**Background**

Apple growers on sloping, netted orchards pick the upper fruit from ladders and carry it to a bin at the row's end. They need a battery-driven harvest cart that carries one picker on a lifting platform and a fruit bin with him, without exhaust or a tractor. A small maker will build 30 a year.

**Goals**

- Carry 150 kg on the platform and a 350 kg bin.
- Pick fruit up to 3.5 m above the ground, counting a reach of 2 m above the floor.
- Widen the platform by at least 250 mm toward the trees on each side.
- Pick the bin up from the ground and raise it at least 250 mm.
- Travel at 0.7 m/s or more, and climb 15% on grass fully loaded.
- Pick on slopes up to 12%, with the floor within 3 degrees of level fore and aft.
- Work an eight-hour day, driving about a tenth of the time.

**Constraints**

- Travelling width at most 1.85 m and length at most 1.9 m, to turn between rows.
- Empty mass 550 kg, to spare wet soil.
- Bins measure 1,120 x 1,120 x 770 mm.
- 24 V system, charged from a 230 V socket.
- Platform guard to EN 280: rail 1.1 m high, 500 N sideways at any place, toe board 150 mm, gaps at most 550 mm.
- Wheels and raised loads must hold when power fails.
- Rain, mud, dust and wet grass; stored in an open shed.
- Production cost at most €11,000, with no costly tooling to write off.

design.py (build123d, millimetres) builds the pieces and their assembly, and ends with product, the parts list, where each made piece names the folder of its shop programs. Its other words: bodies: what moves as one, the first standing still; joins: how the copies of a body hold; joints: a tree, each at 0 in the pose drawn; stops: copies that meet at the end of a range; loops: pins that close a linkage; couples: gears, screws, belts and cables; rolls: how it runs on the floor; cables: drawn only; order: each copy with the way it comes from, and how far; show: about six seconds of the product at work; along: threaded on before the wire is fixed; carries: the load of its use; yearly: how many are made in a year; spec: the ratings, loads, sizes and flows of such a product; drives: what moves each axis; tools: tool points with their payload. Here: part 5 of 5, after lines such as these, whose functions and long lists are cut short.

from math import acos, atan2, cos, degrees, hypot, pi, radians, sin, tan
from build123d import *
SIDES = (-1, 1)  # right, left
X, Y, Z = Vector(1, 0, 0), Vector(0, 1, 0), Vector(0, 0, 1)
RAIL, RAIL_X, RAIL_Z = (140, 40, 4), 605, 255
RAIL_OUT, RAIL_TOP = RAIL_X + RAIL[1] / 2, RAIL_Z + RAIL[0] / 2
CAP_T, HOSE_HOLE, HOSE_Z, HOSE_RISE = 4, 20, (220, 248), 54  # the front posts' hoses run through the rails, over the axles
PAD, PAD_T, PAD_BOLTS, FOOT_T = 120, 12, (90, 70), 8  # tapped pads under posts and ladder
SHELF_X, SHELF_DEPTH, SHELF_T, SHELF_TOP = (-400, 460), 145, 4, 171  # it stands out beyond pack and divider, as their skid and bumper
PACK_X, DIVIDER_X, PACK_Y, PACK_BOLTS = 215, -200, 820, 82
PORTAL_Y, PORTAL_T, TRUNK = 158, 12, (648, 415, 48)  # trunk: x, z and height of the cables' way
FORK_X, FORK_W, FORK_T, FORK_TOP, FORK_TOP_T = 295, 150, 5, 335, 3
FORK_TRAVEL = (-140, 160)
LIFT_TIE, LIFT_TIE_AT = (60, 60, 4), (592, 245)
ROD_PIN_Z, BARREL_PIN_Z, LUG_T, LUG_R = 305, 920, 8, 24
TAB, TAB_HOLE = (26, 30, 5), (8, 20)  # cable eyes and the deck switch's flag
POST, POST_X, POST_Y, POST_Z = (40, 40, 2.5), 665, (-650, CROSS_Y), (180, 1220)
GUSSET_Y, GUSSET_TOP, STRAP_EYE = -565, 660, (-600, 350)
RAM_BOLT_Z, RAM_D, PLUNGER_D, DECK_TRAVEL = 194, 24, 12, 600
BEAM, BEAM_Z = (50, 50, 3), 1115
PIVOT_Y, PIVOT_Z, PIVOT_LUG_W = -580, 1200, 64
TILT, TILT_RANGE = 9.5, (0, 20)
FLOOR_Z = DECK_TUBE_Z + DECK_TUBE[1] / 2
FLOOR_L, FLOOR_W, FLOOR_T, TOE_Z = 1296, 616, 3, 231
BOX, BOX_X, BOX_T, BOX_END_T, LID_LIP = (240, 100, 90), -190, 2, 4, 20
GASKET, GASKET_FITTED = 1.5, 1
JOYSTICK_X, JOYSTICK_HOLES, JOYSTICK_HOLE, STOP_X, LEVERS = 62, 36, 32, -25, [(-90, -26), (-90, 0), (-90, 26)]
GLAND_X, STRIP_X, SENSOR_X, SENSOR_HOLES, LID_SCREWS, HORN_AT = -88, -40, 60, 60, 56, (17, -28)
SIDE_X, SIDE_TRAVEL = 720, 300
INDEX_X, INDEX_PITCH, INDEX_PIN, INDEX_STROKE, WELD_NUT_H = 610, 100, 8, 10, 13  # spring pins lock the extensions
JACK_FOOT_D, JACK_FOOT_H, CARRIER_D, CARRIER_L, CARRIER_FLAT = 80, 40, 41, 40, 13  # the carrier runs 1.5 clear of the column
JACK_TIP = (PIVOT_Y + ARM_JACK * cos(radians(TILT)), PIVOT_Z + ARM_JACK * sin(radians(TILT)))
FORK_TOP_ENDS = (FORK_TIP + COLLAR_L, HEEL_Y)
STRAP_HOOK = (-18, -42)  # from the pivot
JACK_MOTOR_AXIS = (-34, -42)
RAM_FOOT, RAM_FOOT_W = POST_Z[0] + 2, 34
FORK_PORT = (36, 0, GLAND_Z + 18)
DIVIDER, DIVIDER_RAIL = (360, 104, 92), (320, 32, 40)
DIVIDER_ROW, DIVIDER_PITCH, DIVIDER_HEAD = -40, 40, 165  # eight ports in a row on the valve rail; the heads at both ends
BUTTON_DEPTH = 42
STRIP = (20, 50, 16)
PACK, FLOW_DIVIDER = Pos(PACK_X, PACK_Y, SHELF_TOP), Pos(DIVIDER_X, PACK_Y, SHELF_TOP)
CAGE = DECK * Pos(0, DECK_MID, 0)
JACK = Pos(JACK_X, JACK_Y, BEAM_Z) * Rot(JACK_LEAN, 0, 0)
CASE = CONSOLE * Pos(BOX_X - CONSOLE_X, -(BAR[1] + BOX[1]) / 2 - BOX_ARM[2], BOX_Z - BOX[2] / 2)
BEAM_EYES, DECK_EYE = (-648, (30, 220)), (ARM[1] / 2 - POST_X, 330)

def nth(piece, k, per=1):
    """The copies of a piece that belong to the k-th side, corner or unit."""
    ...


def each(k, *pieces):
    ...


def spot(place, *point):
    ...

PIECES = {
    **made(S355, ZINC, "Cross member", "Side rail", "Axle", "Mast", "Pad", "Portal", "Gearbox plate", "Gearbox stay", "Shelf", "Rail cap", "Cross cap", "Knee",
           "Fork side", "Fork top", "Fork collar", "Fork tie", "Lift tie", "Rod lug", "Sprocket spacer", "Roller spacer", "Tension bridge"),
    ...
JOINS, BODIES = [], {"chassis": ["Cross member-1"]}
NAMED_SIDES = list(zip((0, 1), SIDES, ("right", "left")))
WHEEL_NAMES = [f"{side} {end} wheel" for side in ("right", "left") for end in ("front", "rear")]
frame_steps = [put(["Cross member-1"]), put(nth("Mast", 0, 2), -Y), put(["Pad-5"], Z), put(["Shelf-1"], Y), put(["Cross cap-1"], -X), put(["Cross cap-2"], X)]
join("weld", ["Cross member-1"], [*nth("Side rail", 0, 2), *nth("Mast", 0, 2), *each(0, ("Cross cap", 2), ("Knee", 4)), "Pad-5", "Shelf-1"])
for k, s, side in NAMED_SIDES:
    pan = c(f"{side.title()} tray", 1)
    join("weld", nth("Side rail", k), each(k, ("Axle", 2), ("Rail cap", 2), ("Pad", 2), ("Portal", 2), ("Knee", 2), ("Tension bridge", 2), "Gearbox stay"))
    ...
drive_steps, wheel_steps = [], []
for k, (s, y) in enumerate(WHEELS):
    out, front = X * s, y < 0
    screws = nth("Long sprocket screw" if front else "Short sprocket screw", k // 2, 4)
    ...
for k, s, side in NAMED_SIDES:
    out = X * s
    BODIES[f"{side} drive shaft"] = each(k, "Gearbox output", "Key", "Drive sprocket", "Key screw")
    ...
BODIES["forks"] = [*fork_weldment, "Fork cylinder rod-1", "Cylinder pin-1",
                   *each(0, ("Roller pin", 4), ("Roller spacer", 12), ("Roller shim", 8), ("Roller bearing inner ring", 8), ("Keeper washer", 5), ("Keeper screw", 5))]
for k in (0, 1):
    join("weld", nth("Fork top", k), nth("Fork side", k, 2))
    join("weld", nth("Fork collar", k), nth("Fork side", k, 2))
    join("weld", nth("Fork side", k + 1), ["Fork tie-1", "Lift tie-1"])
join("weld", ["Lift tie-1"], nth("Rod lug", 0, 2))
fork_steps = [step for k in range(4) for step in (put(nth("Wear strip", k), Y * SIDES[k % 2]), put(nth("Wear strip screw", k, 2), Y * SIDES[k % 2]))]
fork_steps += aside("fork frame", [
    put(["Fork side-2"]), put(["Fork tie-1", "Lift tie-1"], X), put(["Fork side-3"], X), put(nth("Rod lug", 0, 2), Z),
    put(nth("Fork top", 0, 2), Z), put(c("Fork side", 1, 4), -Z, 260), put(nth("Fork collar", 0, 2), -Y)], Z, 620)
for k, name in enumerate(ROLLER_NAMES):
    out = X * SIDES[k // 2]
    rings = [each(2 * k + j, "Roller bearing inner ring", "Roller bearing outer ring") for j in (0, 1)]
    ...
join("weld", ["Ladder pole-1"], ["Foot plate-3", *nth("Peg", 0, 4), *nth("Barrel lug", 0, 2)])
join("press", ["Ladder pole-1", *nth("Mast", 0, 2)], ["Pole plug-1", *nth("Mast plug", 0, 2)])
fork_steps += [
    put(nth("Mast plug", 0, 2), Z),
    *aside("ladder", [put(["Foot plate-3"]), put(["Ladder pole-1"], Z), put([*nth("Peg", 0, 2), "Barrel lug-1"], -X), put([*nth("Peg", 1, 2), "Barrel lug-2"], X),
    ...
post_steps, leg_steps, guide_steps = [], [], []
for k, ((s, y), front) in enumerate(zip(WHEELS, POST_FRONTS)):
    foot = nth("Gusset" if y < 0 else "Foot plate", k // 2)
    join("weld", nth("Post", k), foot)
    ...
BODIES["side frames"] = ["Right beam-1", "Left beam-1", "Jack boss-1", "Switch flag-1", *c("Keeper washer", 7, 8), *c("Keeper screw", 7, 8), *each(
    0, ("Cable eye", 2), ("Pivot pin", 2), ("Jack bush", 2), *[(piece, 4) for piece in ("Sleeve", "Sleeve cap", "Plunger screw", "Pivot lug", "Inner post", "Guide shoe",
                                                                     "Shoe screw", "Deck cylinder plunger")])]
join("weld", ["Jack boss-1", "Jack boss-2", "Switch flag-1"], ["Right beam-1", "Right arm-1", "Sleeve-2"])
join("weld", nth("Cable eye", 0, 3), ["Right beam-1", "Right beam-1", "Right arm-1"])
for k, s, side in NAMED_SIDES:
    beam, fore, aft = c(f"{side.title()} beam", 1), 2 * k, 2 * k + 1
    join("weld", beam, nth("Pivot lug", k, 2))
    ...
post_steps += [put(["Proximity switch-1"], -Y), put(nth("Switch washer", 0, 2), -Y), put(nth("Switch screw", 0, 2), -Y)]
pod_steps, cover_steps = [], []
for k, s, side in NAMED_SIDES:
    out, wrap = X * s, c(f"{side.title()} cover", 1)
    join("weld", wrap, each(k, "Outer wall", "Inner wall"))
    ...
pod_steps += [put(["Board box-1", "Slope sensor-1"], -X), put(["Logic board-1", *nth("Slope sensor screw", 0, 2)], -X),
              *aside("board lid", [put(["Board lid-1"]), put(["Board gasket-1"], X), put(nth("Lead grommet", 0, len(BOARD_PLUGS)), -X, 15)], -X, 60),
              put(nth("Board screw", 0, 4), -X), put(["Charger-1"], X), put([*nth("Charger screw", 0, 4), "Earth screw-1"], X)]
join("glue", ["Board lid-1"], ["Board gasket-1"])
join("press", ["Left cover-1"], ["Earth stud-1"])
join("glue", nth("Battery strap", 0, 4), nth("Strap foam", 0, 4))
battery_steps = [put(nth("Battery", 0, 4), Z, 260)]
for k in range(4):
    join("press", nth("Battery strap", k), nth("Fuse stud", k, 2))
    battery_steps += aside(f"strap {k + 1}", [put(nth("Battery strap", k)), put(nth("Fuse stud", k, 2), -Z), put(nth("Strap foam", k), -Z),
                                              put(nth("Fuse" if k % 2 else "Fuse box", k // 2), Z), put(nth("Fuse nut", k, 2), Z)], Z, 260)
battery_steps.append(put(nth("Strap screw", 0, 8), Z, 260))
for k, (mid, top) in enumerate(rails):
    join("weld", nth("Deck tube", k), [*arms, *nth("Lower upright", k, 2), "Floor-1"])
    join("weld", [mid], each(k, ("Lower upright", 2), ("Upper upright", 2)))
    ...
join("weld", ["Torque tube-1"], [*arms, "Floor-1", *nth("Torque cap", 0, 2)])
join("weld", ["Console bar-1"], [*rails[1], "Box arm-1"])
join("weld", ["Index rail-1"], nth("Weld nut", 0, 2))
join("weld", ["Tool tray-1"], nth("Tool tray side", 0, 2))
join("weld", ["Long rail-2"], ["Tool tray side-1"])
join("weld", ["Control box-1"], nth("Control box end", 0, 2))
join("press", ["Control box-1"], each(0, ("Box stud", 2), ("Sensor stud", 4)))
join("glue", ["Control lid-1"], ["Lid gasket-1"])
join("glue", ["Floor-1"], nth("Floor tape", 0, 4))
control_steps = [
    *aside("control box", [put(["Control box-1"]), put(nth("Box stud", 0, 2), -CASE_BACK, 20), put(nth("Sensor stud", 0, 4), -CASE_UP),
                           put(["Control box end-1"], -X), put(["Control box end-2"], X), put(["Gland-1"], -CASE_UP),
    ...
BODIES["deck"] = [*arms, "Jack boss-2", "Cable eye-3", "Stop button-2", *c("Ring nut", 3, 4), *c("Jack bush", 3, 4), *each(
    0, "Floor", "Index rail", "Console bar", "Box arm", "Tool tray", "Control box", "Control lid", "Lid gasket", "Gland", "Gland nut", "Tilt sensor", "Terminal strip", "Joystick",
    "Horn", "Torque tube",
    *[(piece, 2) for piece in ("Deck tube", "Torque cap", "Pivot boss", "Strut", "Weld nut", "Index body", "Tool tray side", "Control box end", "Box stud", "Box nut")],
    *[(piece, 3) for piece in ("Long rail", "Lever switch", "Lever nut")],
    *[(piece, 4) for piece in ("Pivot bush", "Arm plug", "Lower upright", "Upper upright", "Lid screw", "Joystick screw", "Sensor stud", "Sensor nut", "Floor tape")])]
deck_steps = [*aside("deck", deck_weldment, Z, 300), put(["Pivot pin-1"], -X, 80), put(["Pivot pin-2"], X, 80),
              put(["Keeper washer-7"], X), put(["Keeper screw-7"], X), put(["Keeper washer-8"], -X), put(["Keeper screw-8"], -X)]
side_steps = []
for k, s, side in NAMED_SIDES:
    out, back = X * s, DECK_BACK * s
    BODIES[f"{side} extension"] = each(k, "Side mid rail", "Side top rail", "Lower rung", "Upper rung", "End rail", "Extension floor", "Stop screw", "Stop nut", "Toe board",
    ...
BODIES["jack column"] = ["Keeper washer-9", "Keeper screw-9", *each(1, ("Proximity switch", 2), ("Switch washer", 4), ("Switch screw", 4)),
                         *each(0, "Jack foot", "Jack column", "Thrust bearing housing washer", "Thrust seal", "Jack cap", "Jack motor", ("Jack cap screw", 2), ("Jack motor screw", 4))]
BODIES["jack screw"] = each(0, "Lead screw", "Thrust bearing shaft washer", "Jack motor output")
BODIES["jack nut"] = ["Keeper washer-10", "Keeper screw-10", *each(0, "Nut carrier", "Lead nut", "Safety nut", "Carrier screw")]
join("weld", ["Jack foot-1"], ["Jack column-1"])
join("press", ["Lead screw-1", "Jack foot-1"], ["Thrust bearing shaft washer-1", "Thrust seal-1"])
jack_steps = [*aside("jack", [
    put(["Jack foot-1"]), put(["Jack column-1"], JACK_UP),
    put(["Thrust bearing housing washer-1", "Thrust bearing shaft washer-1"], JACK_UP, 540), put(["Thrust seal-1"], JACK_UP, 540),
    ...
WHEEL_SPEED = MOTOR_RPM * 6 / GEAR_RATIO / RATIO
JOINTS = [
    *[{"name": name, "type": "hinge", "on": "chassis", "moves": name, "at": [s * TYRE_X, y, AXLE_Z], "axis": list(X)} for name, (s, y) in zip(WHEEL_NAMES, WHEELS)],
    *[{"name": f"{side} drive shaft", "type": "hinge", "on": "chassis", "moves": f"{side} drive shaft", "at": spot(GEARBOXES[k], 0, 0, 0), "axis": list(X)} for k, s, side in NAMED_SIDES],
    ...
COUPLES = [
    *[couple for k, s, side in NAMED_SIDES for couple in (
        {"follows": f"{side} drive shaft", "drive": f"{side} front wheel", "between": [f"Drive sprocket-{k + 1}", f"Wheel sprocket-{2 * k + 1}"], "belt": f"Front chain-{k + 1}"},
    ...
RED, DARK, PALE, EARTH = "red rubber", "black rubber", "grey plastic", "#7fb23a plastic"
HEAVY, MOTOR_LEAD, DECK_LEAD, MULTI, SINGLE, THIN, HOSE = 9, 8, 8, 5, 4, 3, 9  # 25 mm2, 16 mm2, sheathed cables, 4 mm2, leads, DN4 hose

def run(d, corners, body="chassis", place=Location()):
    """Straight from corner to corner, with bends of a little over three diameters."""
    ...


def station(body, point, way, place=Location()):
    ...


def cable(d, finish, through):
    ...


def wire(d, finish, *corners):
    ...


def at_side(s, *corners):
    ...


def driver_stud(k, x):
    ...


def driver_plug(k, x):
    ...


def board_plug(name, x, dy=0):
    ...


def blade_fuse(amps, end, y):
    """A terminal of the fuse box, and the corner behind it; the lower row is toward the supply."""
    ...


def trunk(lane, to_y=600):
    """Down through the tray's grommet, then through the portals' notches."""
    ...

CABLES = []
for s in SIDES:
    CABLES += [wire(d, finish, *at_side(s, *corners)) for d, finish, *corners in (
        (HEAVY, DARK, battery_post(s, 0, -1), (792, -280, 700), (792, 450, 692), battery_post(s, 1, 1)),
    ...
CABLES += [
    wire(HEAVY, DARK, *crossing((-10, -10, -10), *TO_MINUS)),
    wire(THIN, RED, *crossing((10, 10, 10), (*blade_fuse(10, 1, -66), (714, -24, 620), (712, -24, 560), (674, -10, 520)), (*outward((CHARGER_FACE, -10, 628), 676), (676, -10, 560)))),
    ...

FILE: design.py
EYE_Z = BEAM_Z - BEAM[0] / 2 - TAB_HOLE[1]


def festoon(x):
    """From the tie at the right weight's eye to the eye under the side beam: 1,250 of free cable, for 1,150 at full lift."""
    return [station(body, (-x, y, z), (0, *way)) for body, y, z, way in (
        ("chassis", -526, 716, (1, 0)), ("chassis", -498, 680, (0, -1)), ("side frames", -498, 580, (0, -1)), ("side frames", -471, 548, (1, 0)), ("side frames", -444, 580, (0, 1)),
        ("side frames", -456, 720, (-1, 5)), ("side frames", -500, 850, (0, 1)), ("side frames", -430, 930, (1, 0)), ("side frames", -200, 865, (1, 0)),
        ("side frames", -50, 985, (1, 4)), ("side frames", BEAM_EYES[1][0], EYE_Z, (1, 0)))]


def to_deck(d, lane, *corners):
    """Out of the right pod, forward over the chain case, up the weight's back and through the festoon."""
    way = trunk((lane, -24, 0), -474)
    x = TRUNK[0] + lane + 8
    return [*run(d, at_side(-1, *corners, *way, (x, -556, 680))), *festoon(x)]


def to_jack(x, across, along):
    """On from the beam's eye to the terminals at the end of the jack's worm."""
    return [station("side frames", (-x - 37, 250, 985), Y),
            station("jack column", (JACK_MOTOR_AXIS[0] + across, -30, JACK_MOTOR_AXIS[1] - JACK_FOOT_H / 2 + along), Y, JACK)]


COIL = [station("deck", (-500 + 36 * cos(k * pi / 2), 295 + 36 * sin(k * pi / 2), 330 + 36 * k), (-sin(k * pi / 2), cos(k * pi / 2), 0.64), CAGE) for k in range(1, 11)]
# Between the eyes on beam and arm hang 690 of cable, for 490 at full tilt
TILT_LOOP = [*[station("side frames", *place) for place in (((-641, BEAM_EYES[1][1], EYE_Z), Y), ((-612, 330, 990), Y), ((-605, 420, 1080), Z), ((-595, 320, 1240), Z))],
             station("deck", (DECK_EYE[0] + TAB_HOLE[1], DECK_EYE[1], -DECK_LEAD), Y, CAGE), station("deck", (-600, 385, 70), (1, 0, 3), CAGE)]
CABLES += [
    # The jack's three leads, tied in one bundle: encoder and limit switches, the fused motor lead, and its return
    cable(MULTI, DARK, [*to_deck(MULTI, 6, *driver_plug(1, 700), (720, 90, 716), (738, -52, 712), (730, -52, 604)), *to_jack(662, 2, 0)]),
    cable(SINGLE, DARK, [*to_deck(SINGLE, 11, *blade_fuse(20, 1, -44), (724, -44, 584)), *to_jack(667, -3, -6)]),
    cable(SINGLE, DARK, [*to_deck(SINGLE, 15, *driver_stud(5, 686), (686, 208, 668), (686, 100, 668), (734, 10, 650), (730, -40, 578)), *to_jack(671, -8, -6)]),
    cable(DECK_LEAD, DARK, [
        *to_deck(DECK_LEAD, -1, *board_plug("deck", 682)),
        *TILT_LOOP,
        station("deck", (-540, 345, 220), Z, CAGE), *COIL, station("deck", (-400, 285, 830), (1, 0, 1), CAGE),
        station("deck", (GLAND_X, 0, -40), Z, CASE),
        *run(DECK_LEAD, [(GLAND_X, 0, 0), (GLAND_X, 0, 48), (STRIP_X + 4, 0, 48), (STRIP_X + 4, 0, BOX_T + STRIP[2])], "deck", CASE)]),
    *[cable(THIN, PALE, run(THIN, corners, "deck", CASE)) for corners in (
        *[((STRIP_X + 6, y, 18), (STRIP_X + 6, y, 32), (HORN_AT[0], y, 32), (HORN_AT[0], y, BOX[2] + GASKET_FITTED + BOX_T - BUTTON_DEPTH)) for y in (-24, -20)],
        *[((STRIP_X - 6, way, 18), (STRIP_X - 6, way, 50), (x, y, 54), (x, y, BOX[2] - 23)) for way, (x, y) in zip((-20, 10, 20), LEVERS)],
        *[((STRIP_X + 6, y, 18), (STRIP_X + 6, y, 28), (STOP_X, y, 40), (STOP_X, y, BOX[2] + GASKET_FITTED + BOX_T - BUTTON_DEPTH)) for y in (-5, 5)],
        ((STRIP_X + 6, -14, 18), (STRIP_X + 6, -14, 36), (JOYSTICK_X, -14, 36), (JOYSTICK_X, -14, BOX[2] - 39)),
        ((STRIP_X + STRIP[0] / 2, 14, 12), (SENSOR_X - 23, 14, 12)))],
]

# A feed and a drain run from the pack to the divider, and two hoses from there to each deck cylinder; those to the left pass in front of the pack
HOSE_LANE, HOSE_LEVELS, HOSE_ROWS = 742, (245, 257, 269, 281), (785, 815)
CABLES += [
    *[wire(HOSE, DARK, spot(PACK, -32, 6 * e, 131), spot(PACK, -170, 6 * e, 131), spot(FLOW_DIVIDER, DIVIDER_HEAD, 14 * e, 131), spot(FLOW_DIVIDER, DIVIDER_HEAD, 14 * e, DIVIDER[2])) for e in SIDES],
    # The link from the divider's inlet to the gallery of the rod sides
    wire(HOSE, DARK, *[spot(FLOW_DIVIDER, *p) for p in ((DIVIDER[0] / 2, 20, 70), (212, 20, 70), (212, DIVIDER_ROW, 27), (DIVIDER_RAIL[0] / 2, DIVIDER_ROW, 27))]),
    wire(HOSE, DARK, spot(PACK, -32, -40, 131), (120, PACK_Y - 40, SHELF_TOP + 131), (120, PACK_Y - 40, FORK_PORT[2]), (120, LIFT_TIE_AT[0], FORK_PORT[2]),
         (FORK_PORT[0], LIFT_TIE_AT[0], FORK_PORT[2]))]
for s in SIDES:
    for k, level in enumerate(HOSE_LEVELS):
        rear, z = k // 2, HOSE_Z[k % 2]
        x, y, top = spot(FLOW_DIVIDER, s * (3.5 - k) * DIVIDER_PITCH, DIVIDER_ROW, DIVIDER_RAIL[2])
        across = [(-400, y, level)] if s < 0 else [(x + 50, HOSE_LANE, level), (470, HOSE_LANE, level)]
        row, over = HOSE_ROWS[rear], z + HOSE_RISE
        way = [(POST_X, row, z), (POST_X, POST_Y[1] + RAM_FOOT_W / 2, z)] if rear else [
            *[(RAIL_X, *place) for place in ((row, z), (600, z), (480, over), (-460, over), (-560, z), (POST_Y[0], z))], (POST_X - RAM_FOOT_W / 2, POST_Y[0], z)]
        CABLES.append(wire(HOSE, DARK, (x, y, top), (x, y, level), *across, *at_side(s, (545, row, z), *way)))

# The elastic bin strap and its bright hook
STRAP_TOP = Vector(-POST_X + BEAM[1] / 2 + LUG_T, PIVOT_Y + STRAP_HOOK[0], PIVOT_Z + STRAP_HOOK[1])
STRAP_END = Vector(RAIL_OUT + PAD_T, *STRAP_EYE)
STRAP_WAY = (STRAP_END - STRAP_TOP).normalized()
CABLES += [cable(7, DARK, [station("side frames", STRAP_TOP, STRAP_WAY), station("chassis", STRAP_END - STRAP_WAY * 300, STRAP_WAY)]),
           wire(10, "zinc steel", STRAP_END - STRAP_WAY * 300, STRAP_END)]

product = {
    "name": "Electric orchard harvest cart",
    "yearly": 30,
    "pieces": PIECES,
    "bodies": BODIES,
    "joins": JOINS,
    "joints": JOINTS,
    "loops": [{"between": ["jack nut", "deck"], "at": [-POST_X, *JACK_TIP], "axis": list(X)}],
    "couples": COUPLES,
    "stops": [
        *[{"joint": "fork lift", "at": end, "between": ["Fork cylinder rod-1", "Fork cylinder-1"]} for end in FORK_TRAVEL],
        *[{"joint": "deck lift", "at": end, "between": ["Deck cylinder plunger-1", "Deck cylinder-1"]} for end in (0, DECK_TRAVEL)],
        *[{"joint": f"{side} extension", "at": 0, "between": [f"Side top rail-{k + 1}", "Index rail-1"]} for k, s, side in NAMED_SIDES],
        *[{"joint": f"{side} extension", "at": SIDE_TRAVEL, "between": [f"Stop screw-{k + 1}", f"Lower upright-{1 + 3 * k}"]} for k, s, side in NAMED_SIDES],
        *[{"joint": f"{side} index pin", "at": end, "between": each(k, "Index pin", "Index body")} for k, s, side in NAMED_SIDES for end in (0, INDEX_STROKE)],
    ],
    "rolls": {"along": list(-Y), "wheels": [[name, f"Tyre-{k + 1}"] for k, name in enumerate(WHEEL_NAMES)]},
    "drives": [
        # 3.2 N m rated and 6.1 at the driver's current limit, 120:1 at 85%: with bin and picker it climbs 10 degrees on grass at the rated torque
        # The brakes hold 480 N m a side, and stop it from 0.8 m/s at 0.23 g
        *[{"joint": f"{side} front wheel", "by": each(k, "Motor", "Motor rotor"), "rated": 325, "peak": 620, "speed": WHEEL_SPEED, "brake": True} for k, s, side in NAMED_SIDES],
        # On 942 and 452 mm2: rated at 53 and 83 bar, peak at their relief valves' 70 and 110; the driver slows the pump to 2.8 and 1.6 l/min, and both sink by weight
        # The deck rests on three points, so a picker on the left extension pulls the right front cylinder out, with up to 900 N. The four rod sides are therefore
        #   linked to the divider's inlet, behind the seat valves: the laden deck's 71 bar draws each rod down with 1,420 N, and keeps its piston on the metered oil.
        #   The right front piston side then keeps 18 bar, and the left front has the most, 119
        {"joint": "fork lift", "by": ["Fork cylinder-1", "Fork cylinder rod-1"], "rated": 5000, "peak": 6500, "speed": 50, "brake": True},
        {"joint": "deck lift", "by": ["Deck cylinder-1", "Deck cylinder plunger-1"], "rated": 3750, "peak": 5000, "speed": 60, "brake": True},
        # 6 N m at 250 rpm on the self-locking screw, 30% efficient, 1,087 from the pivot
        {"joint": "deck tilt", "by": ["Jack motor-1", "Jack motor output-1"], "rated": 3000, "peak": 4500, "speed": 0.9},
    ],

    # The deep forks don't enter a bin's pockets: it stands on bearers of 250, and they run under it with 40 to spare above the ground
    # It tips backward first, with no bin and 150 kg at the rear rail. The slopes at which it does, in degrees, with the floor levelled:
    #                standing   EN 280's 200 N hand force   and wind on the picker   and on the cage, all times 1.1   limit
    #   deck raised     13.2              8.8                        7.4                         4.2                   3
    #   deck down       17.1             12.7                       11.1                         8.0                   7 to pick, 10 to travel
    #   A climber of 100 kg on the ladder tips it at 12; forward it tips at 18 or more, and sideways at 25
    #   An emergency stop from 0.2 m/s backward has 16 J, where tipping takes 102 raised on 3 degrees, and 37 down on 10
    "tools": [{"on": "Fork top-1", "at": [0, sum(FORK_TOP_ENDS) / 2, FORK_TOP], "payload_kg": 350},
              {"on": "Floor-1", "at": spot(CAGE, 0, 0, FLOOR_Z + FLOOR_T), "payload_kg": 150}],
    "carries": [{"on": nth("Fork top", 0, 2), "newtons": 3500}, {"on": ["Floor-1"], "newtons": 1500}],
    # Supply: a 24 V 70 Ah pack in each pod; only their minus poles are linked, so each isolator cuts off its whole pod
    #   Mains, 230 V: inlet to charger in a sheathed cable; the inlet's earth goes to the cover's stud and on to the panel; 6 A to each pack,
    #     through its blade fuse of 10 A to the contactor's supply stud, so it charges with the isolators on and the key off; the left box's other two ways are spare
    #   Power rails, 24 V, 130 A peak for the wheel and 42 for the pump or 15 for the jack: 150 A fuse, isolator, contactor, motor driver, on 25 mm2
    #   Control rail, 24 V, 5 A: right blade fuse, logic board, key switch, charger interlock
    #   Safety rail, 24 V, 3 A: control rail through two relays, each held by its own contact of both stop buttons; it feeds the contactor coils and the horn
    #   Run rail, 24 V, 2 A: safety rail through a relay that the joystick's dead-man trigger holds; it feeds the valve coils and enables both drivers
    #   Logic rail, 5 V, 0.5 A: the board's regulator, to its controller, the joystick, both tilt sensors and the divider's stroke sensor and pressure transducer
    # Wheel motors: channel 1 of their pod's driver, on 16 mm2; encoders: its first input
    # Brakes, applied without current: the driver's brake output through the contactor's auxiliary contact, so a stop button applies them whatever the controller does
    # Jack motor: channel 2 of the right driver, limited to 15 A, out through the blade fuse of 20 A and back by a lead of its own, on 4 mm2;
    #   its encoder and both limit switches: that driver's second input, by the jack's signal cable
    # Pump: channel 2 of the left driver, on 16 mm2; valves: four board outputs, by the valve cable, which serves the divider too; contactors: two board outputs
    # Joystick, levers, tilt sensor, horn and deck stop button: terminal strip, deck cable, board; a broken core reads as out of range
    # Key switch, ground stop button, interlock and left contactor coil: the key cable; slope sensor and proximity switches: a board plug and a lead each
    # Both drivers take their commands from the board's serial line
    # Interlocks
    #   Slope: the deck's up valve is wired through the contact of the sensor on the chassis, which opens beyond 3 degrees fore and aft or 8 sideways;
    #     beyond these a raised deck also stops the wheels. Beyond 7 degrees fore and aft or 8 sideways the horn warns against picking; beyond the rated 10 the cart only creeps back down
    #   Level: the jack follows the deck's tilt sensor, and holds the floor within 2 degrees of level; its lever works only with the deck down and the cart standing.
    #     With the floor more than 5 degrees off, the horn sounds, the deck doesn't rise, and the wheels only creep toward flatter ground
    #   Load: the board reads the divider's pressure, calibrated with test weights for rising and for standing. From 165 kg, 110%, the horn sounds
    #     and wheels, jack and both lifts stop; only lowering is left
    #   Speed: full only forward and with the deck on its switch, else 0.2 m/s; the drivers' ramps are 0.05 g
    #   Bin: the forks pass their switch only while the stroke sensor has the deck 100 up, and the deck stays 100 up until they are back; a broken lead reads as forks up
    #   Hands: coming down, the deck halts at 400, before the sleeves reach the posts, and sounds the horn for 3 s; it goes on slowly at a fresh command
    "cables": CABLES,
    "order": [*frame_steps, *pod_steps, *drive_steps, *fork_steps, *post_steps, *wheel_steps, *deck_steps, *control_steps, *side_steps, *jack_steps,
              *battery_steps, *cover_steps],
    "show": [
        {"move": {"fork lift": FORK_TRAVEL[0], "deck tilt": -TILT}, "seconds": 1},
        {"move": {"roll": 700, "right index pin": INDEX_STROKE, "left index pin": INDEX_STROKE}, "seconds": 1.2},
        {"move": {"deck lift": DECK_TRAVEL, "right extension": SIDE_TRAVEL, "left extension": SIDE_TRAVEL}, "seconds": 1.5},
        {"move": {"fork lift": FORK_TRAVEL[1], "right index pin": 0, "left index pin": 0}, "seconds": 0.8},
        {"move": {"roll": 1200}, "seconds": 1},
        {"move": {"fork lift": 0, "right index pin": INDEX_STROKE, "left index pin": INDEX_STROKE}, "seconds": 0.5},
        {"move": {"deck lift": 0, "right extension": 0, "left extension": 0}, "seconds": 1},
        {"move": {"deck tilt": 0, "right index pin": 0, "left index pin": 0}, "seconds": 0.5},
    ],
    "spec": {
        "grams": 550000,
        "volts": 24,
        "run_hours": 8,
        "loads": [{"on": "Floor-1", "newtons": 1500, "way": [0, 0, -1]}, {"on": "Index rail-1", "newtons": 500, "way": [0, -1, 0]}],  # guard rail to EN 280
    },
}
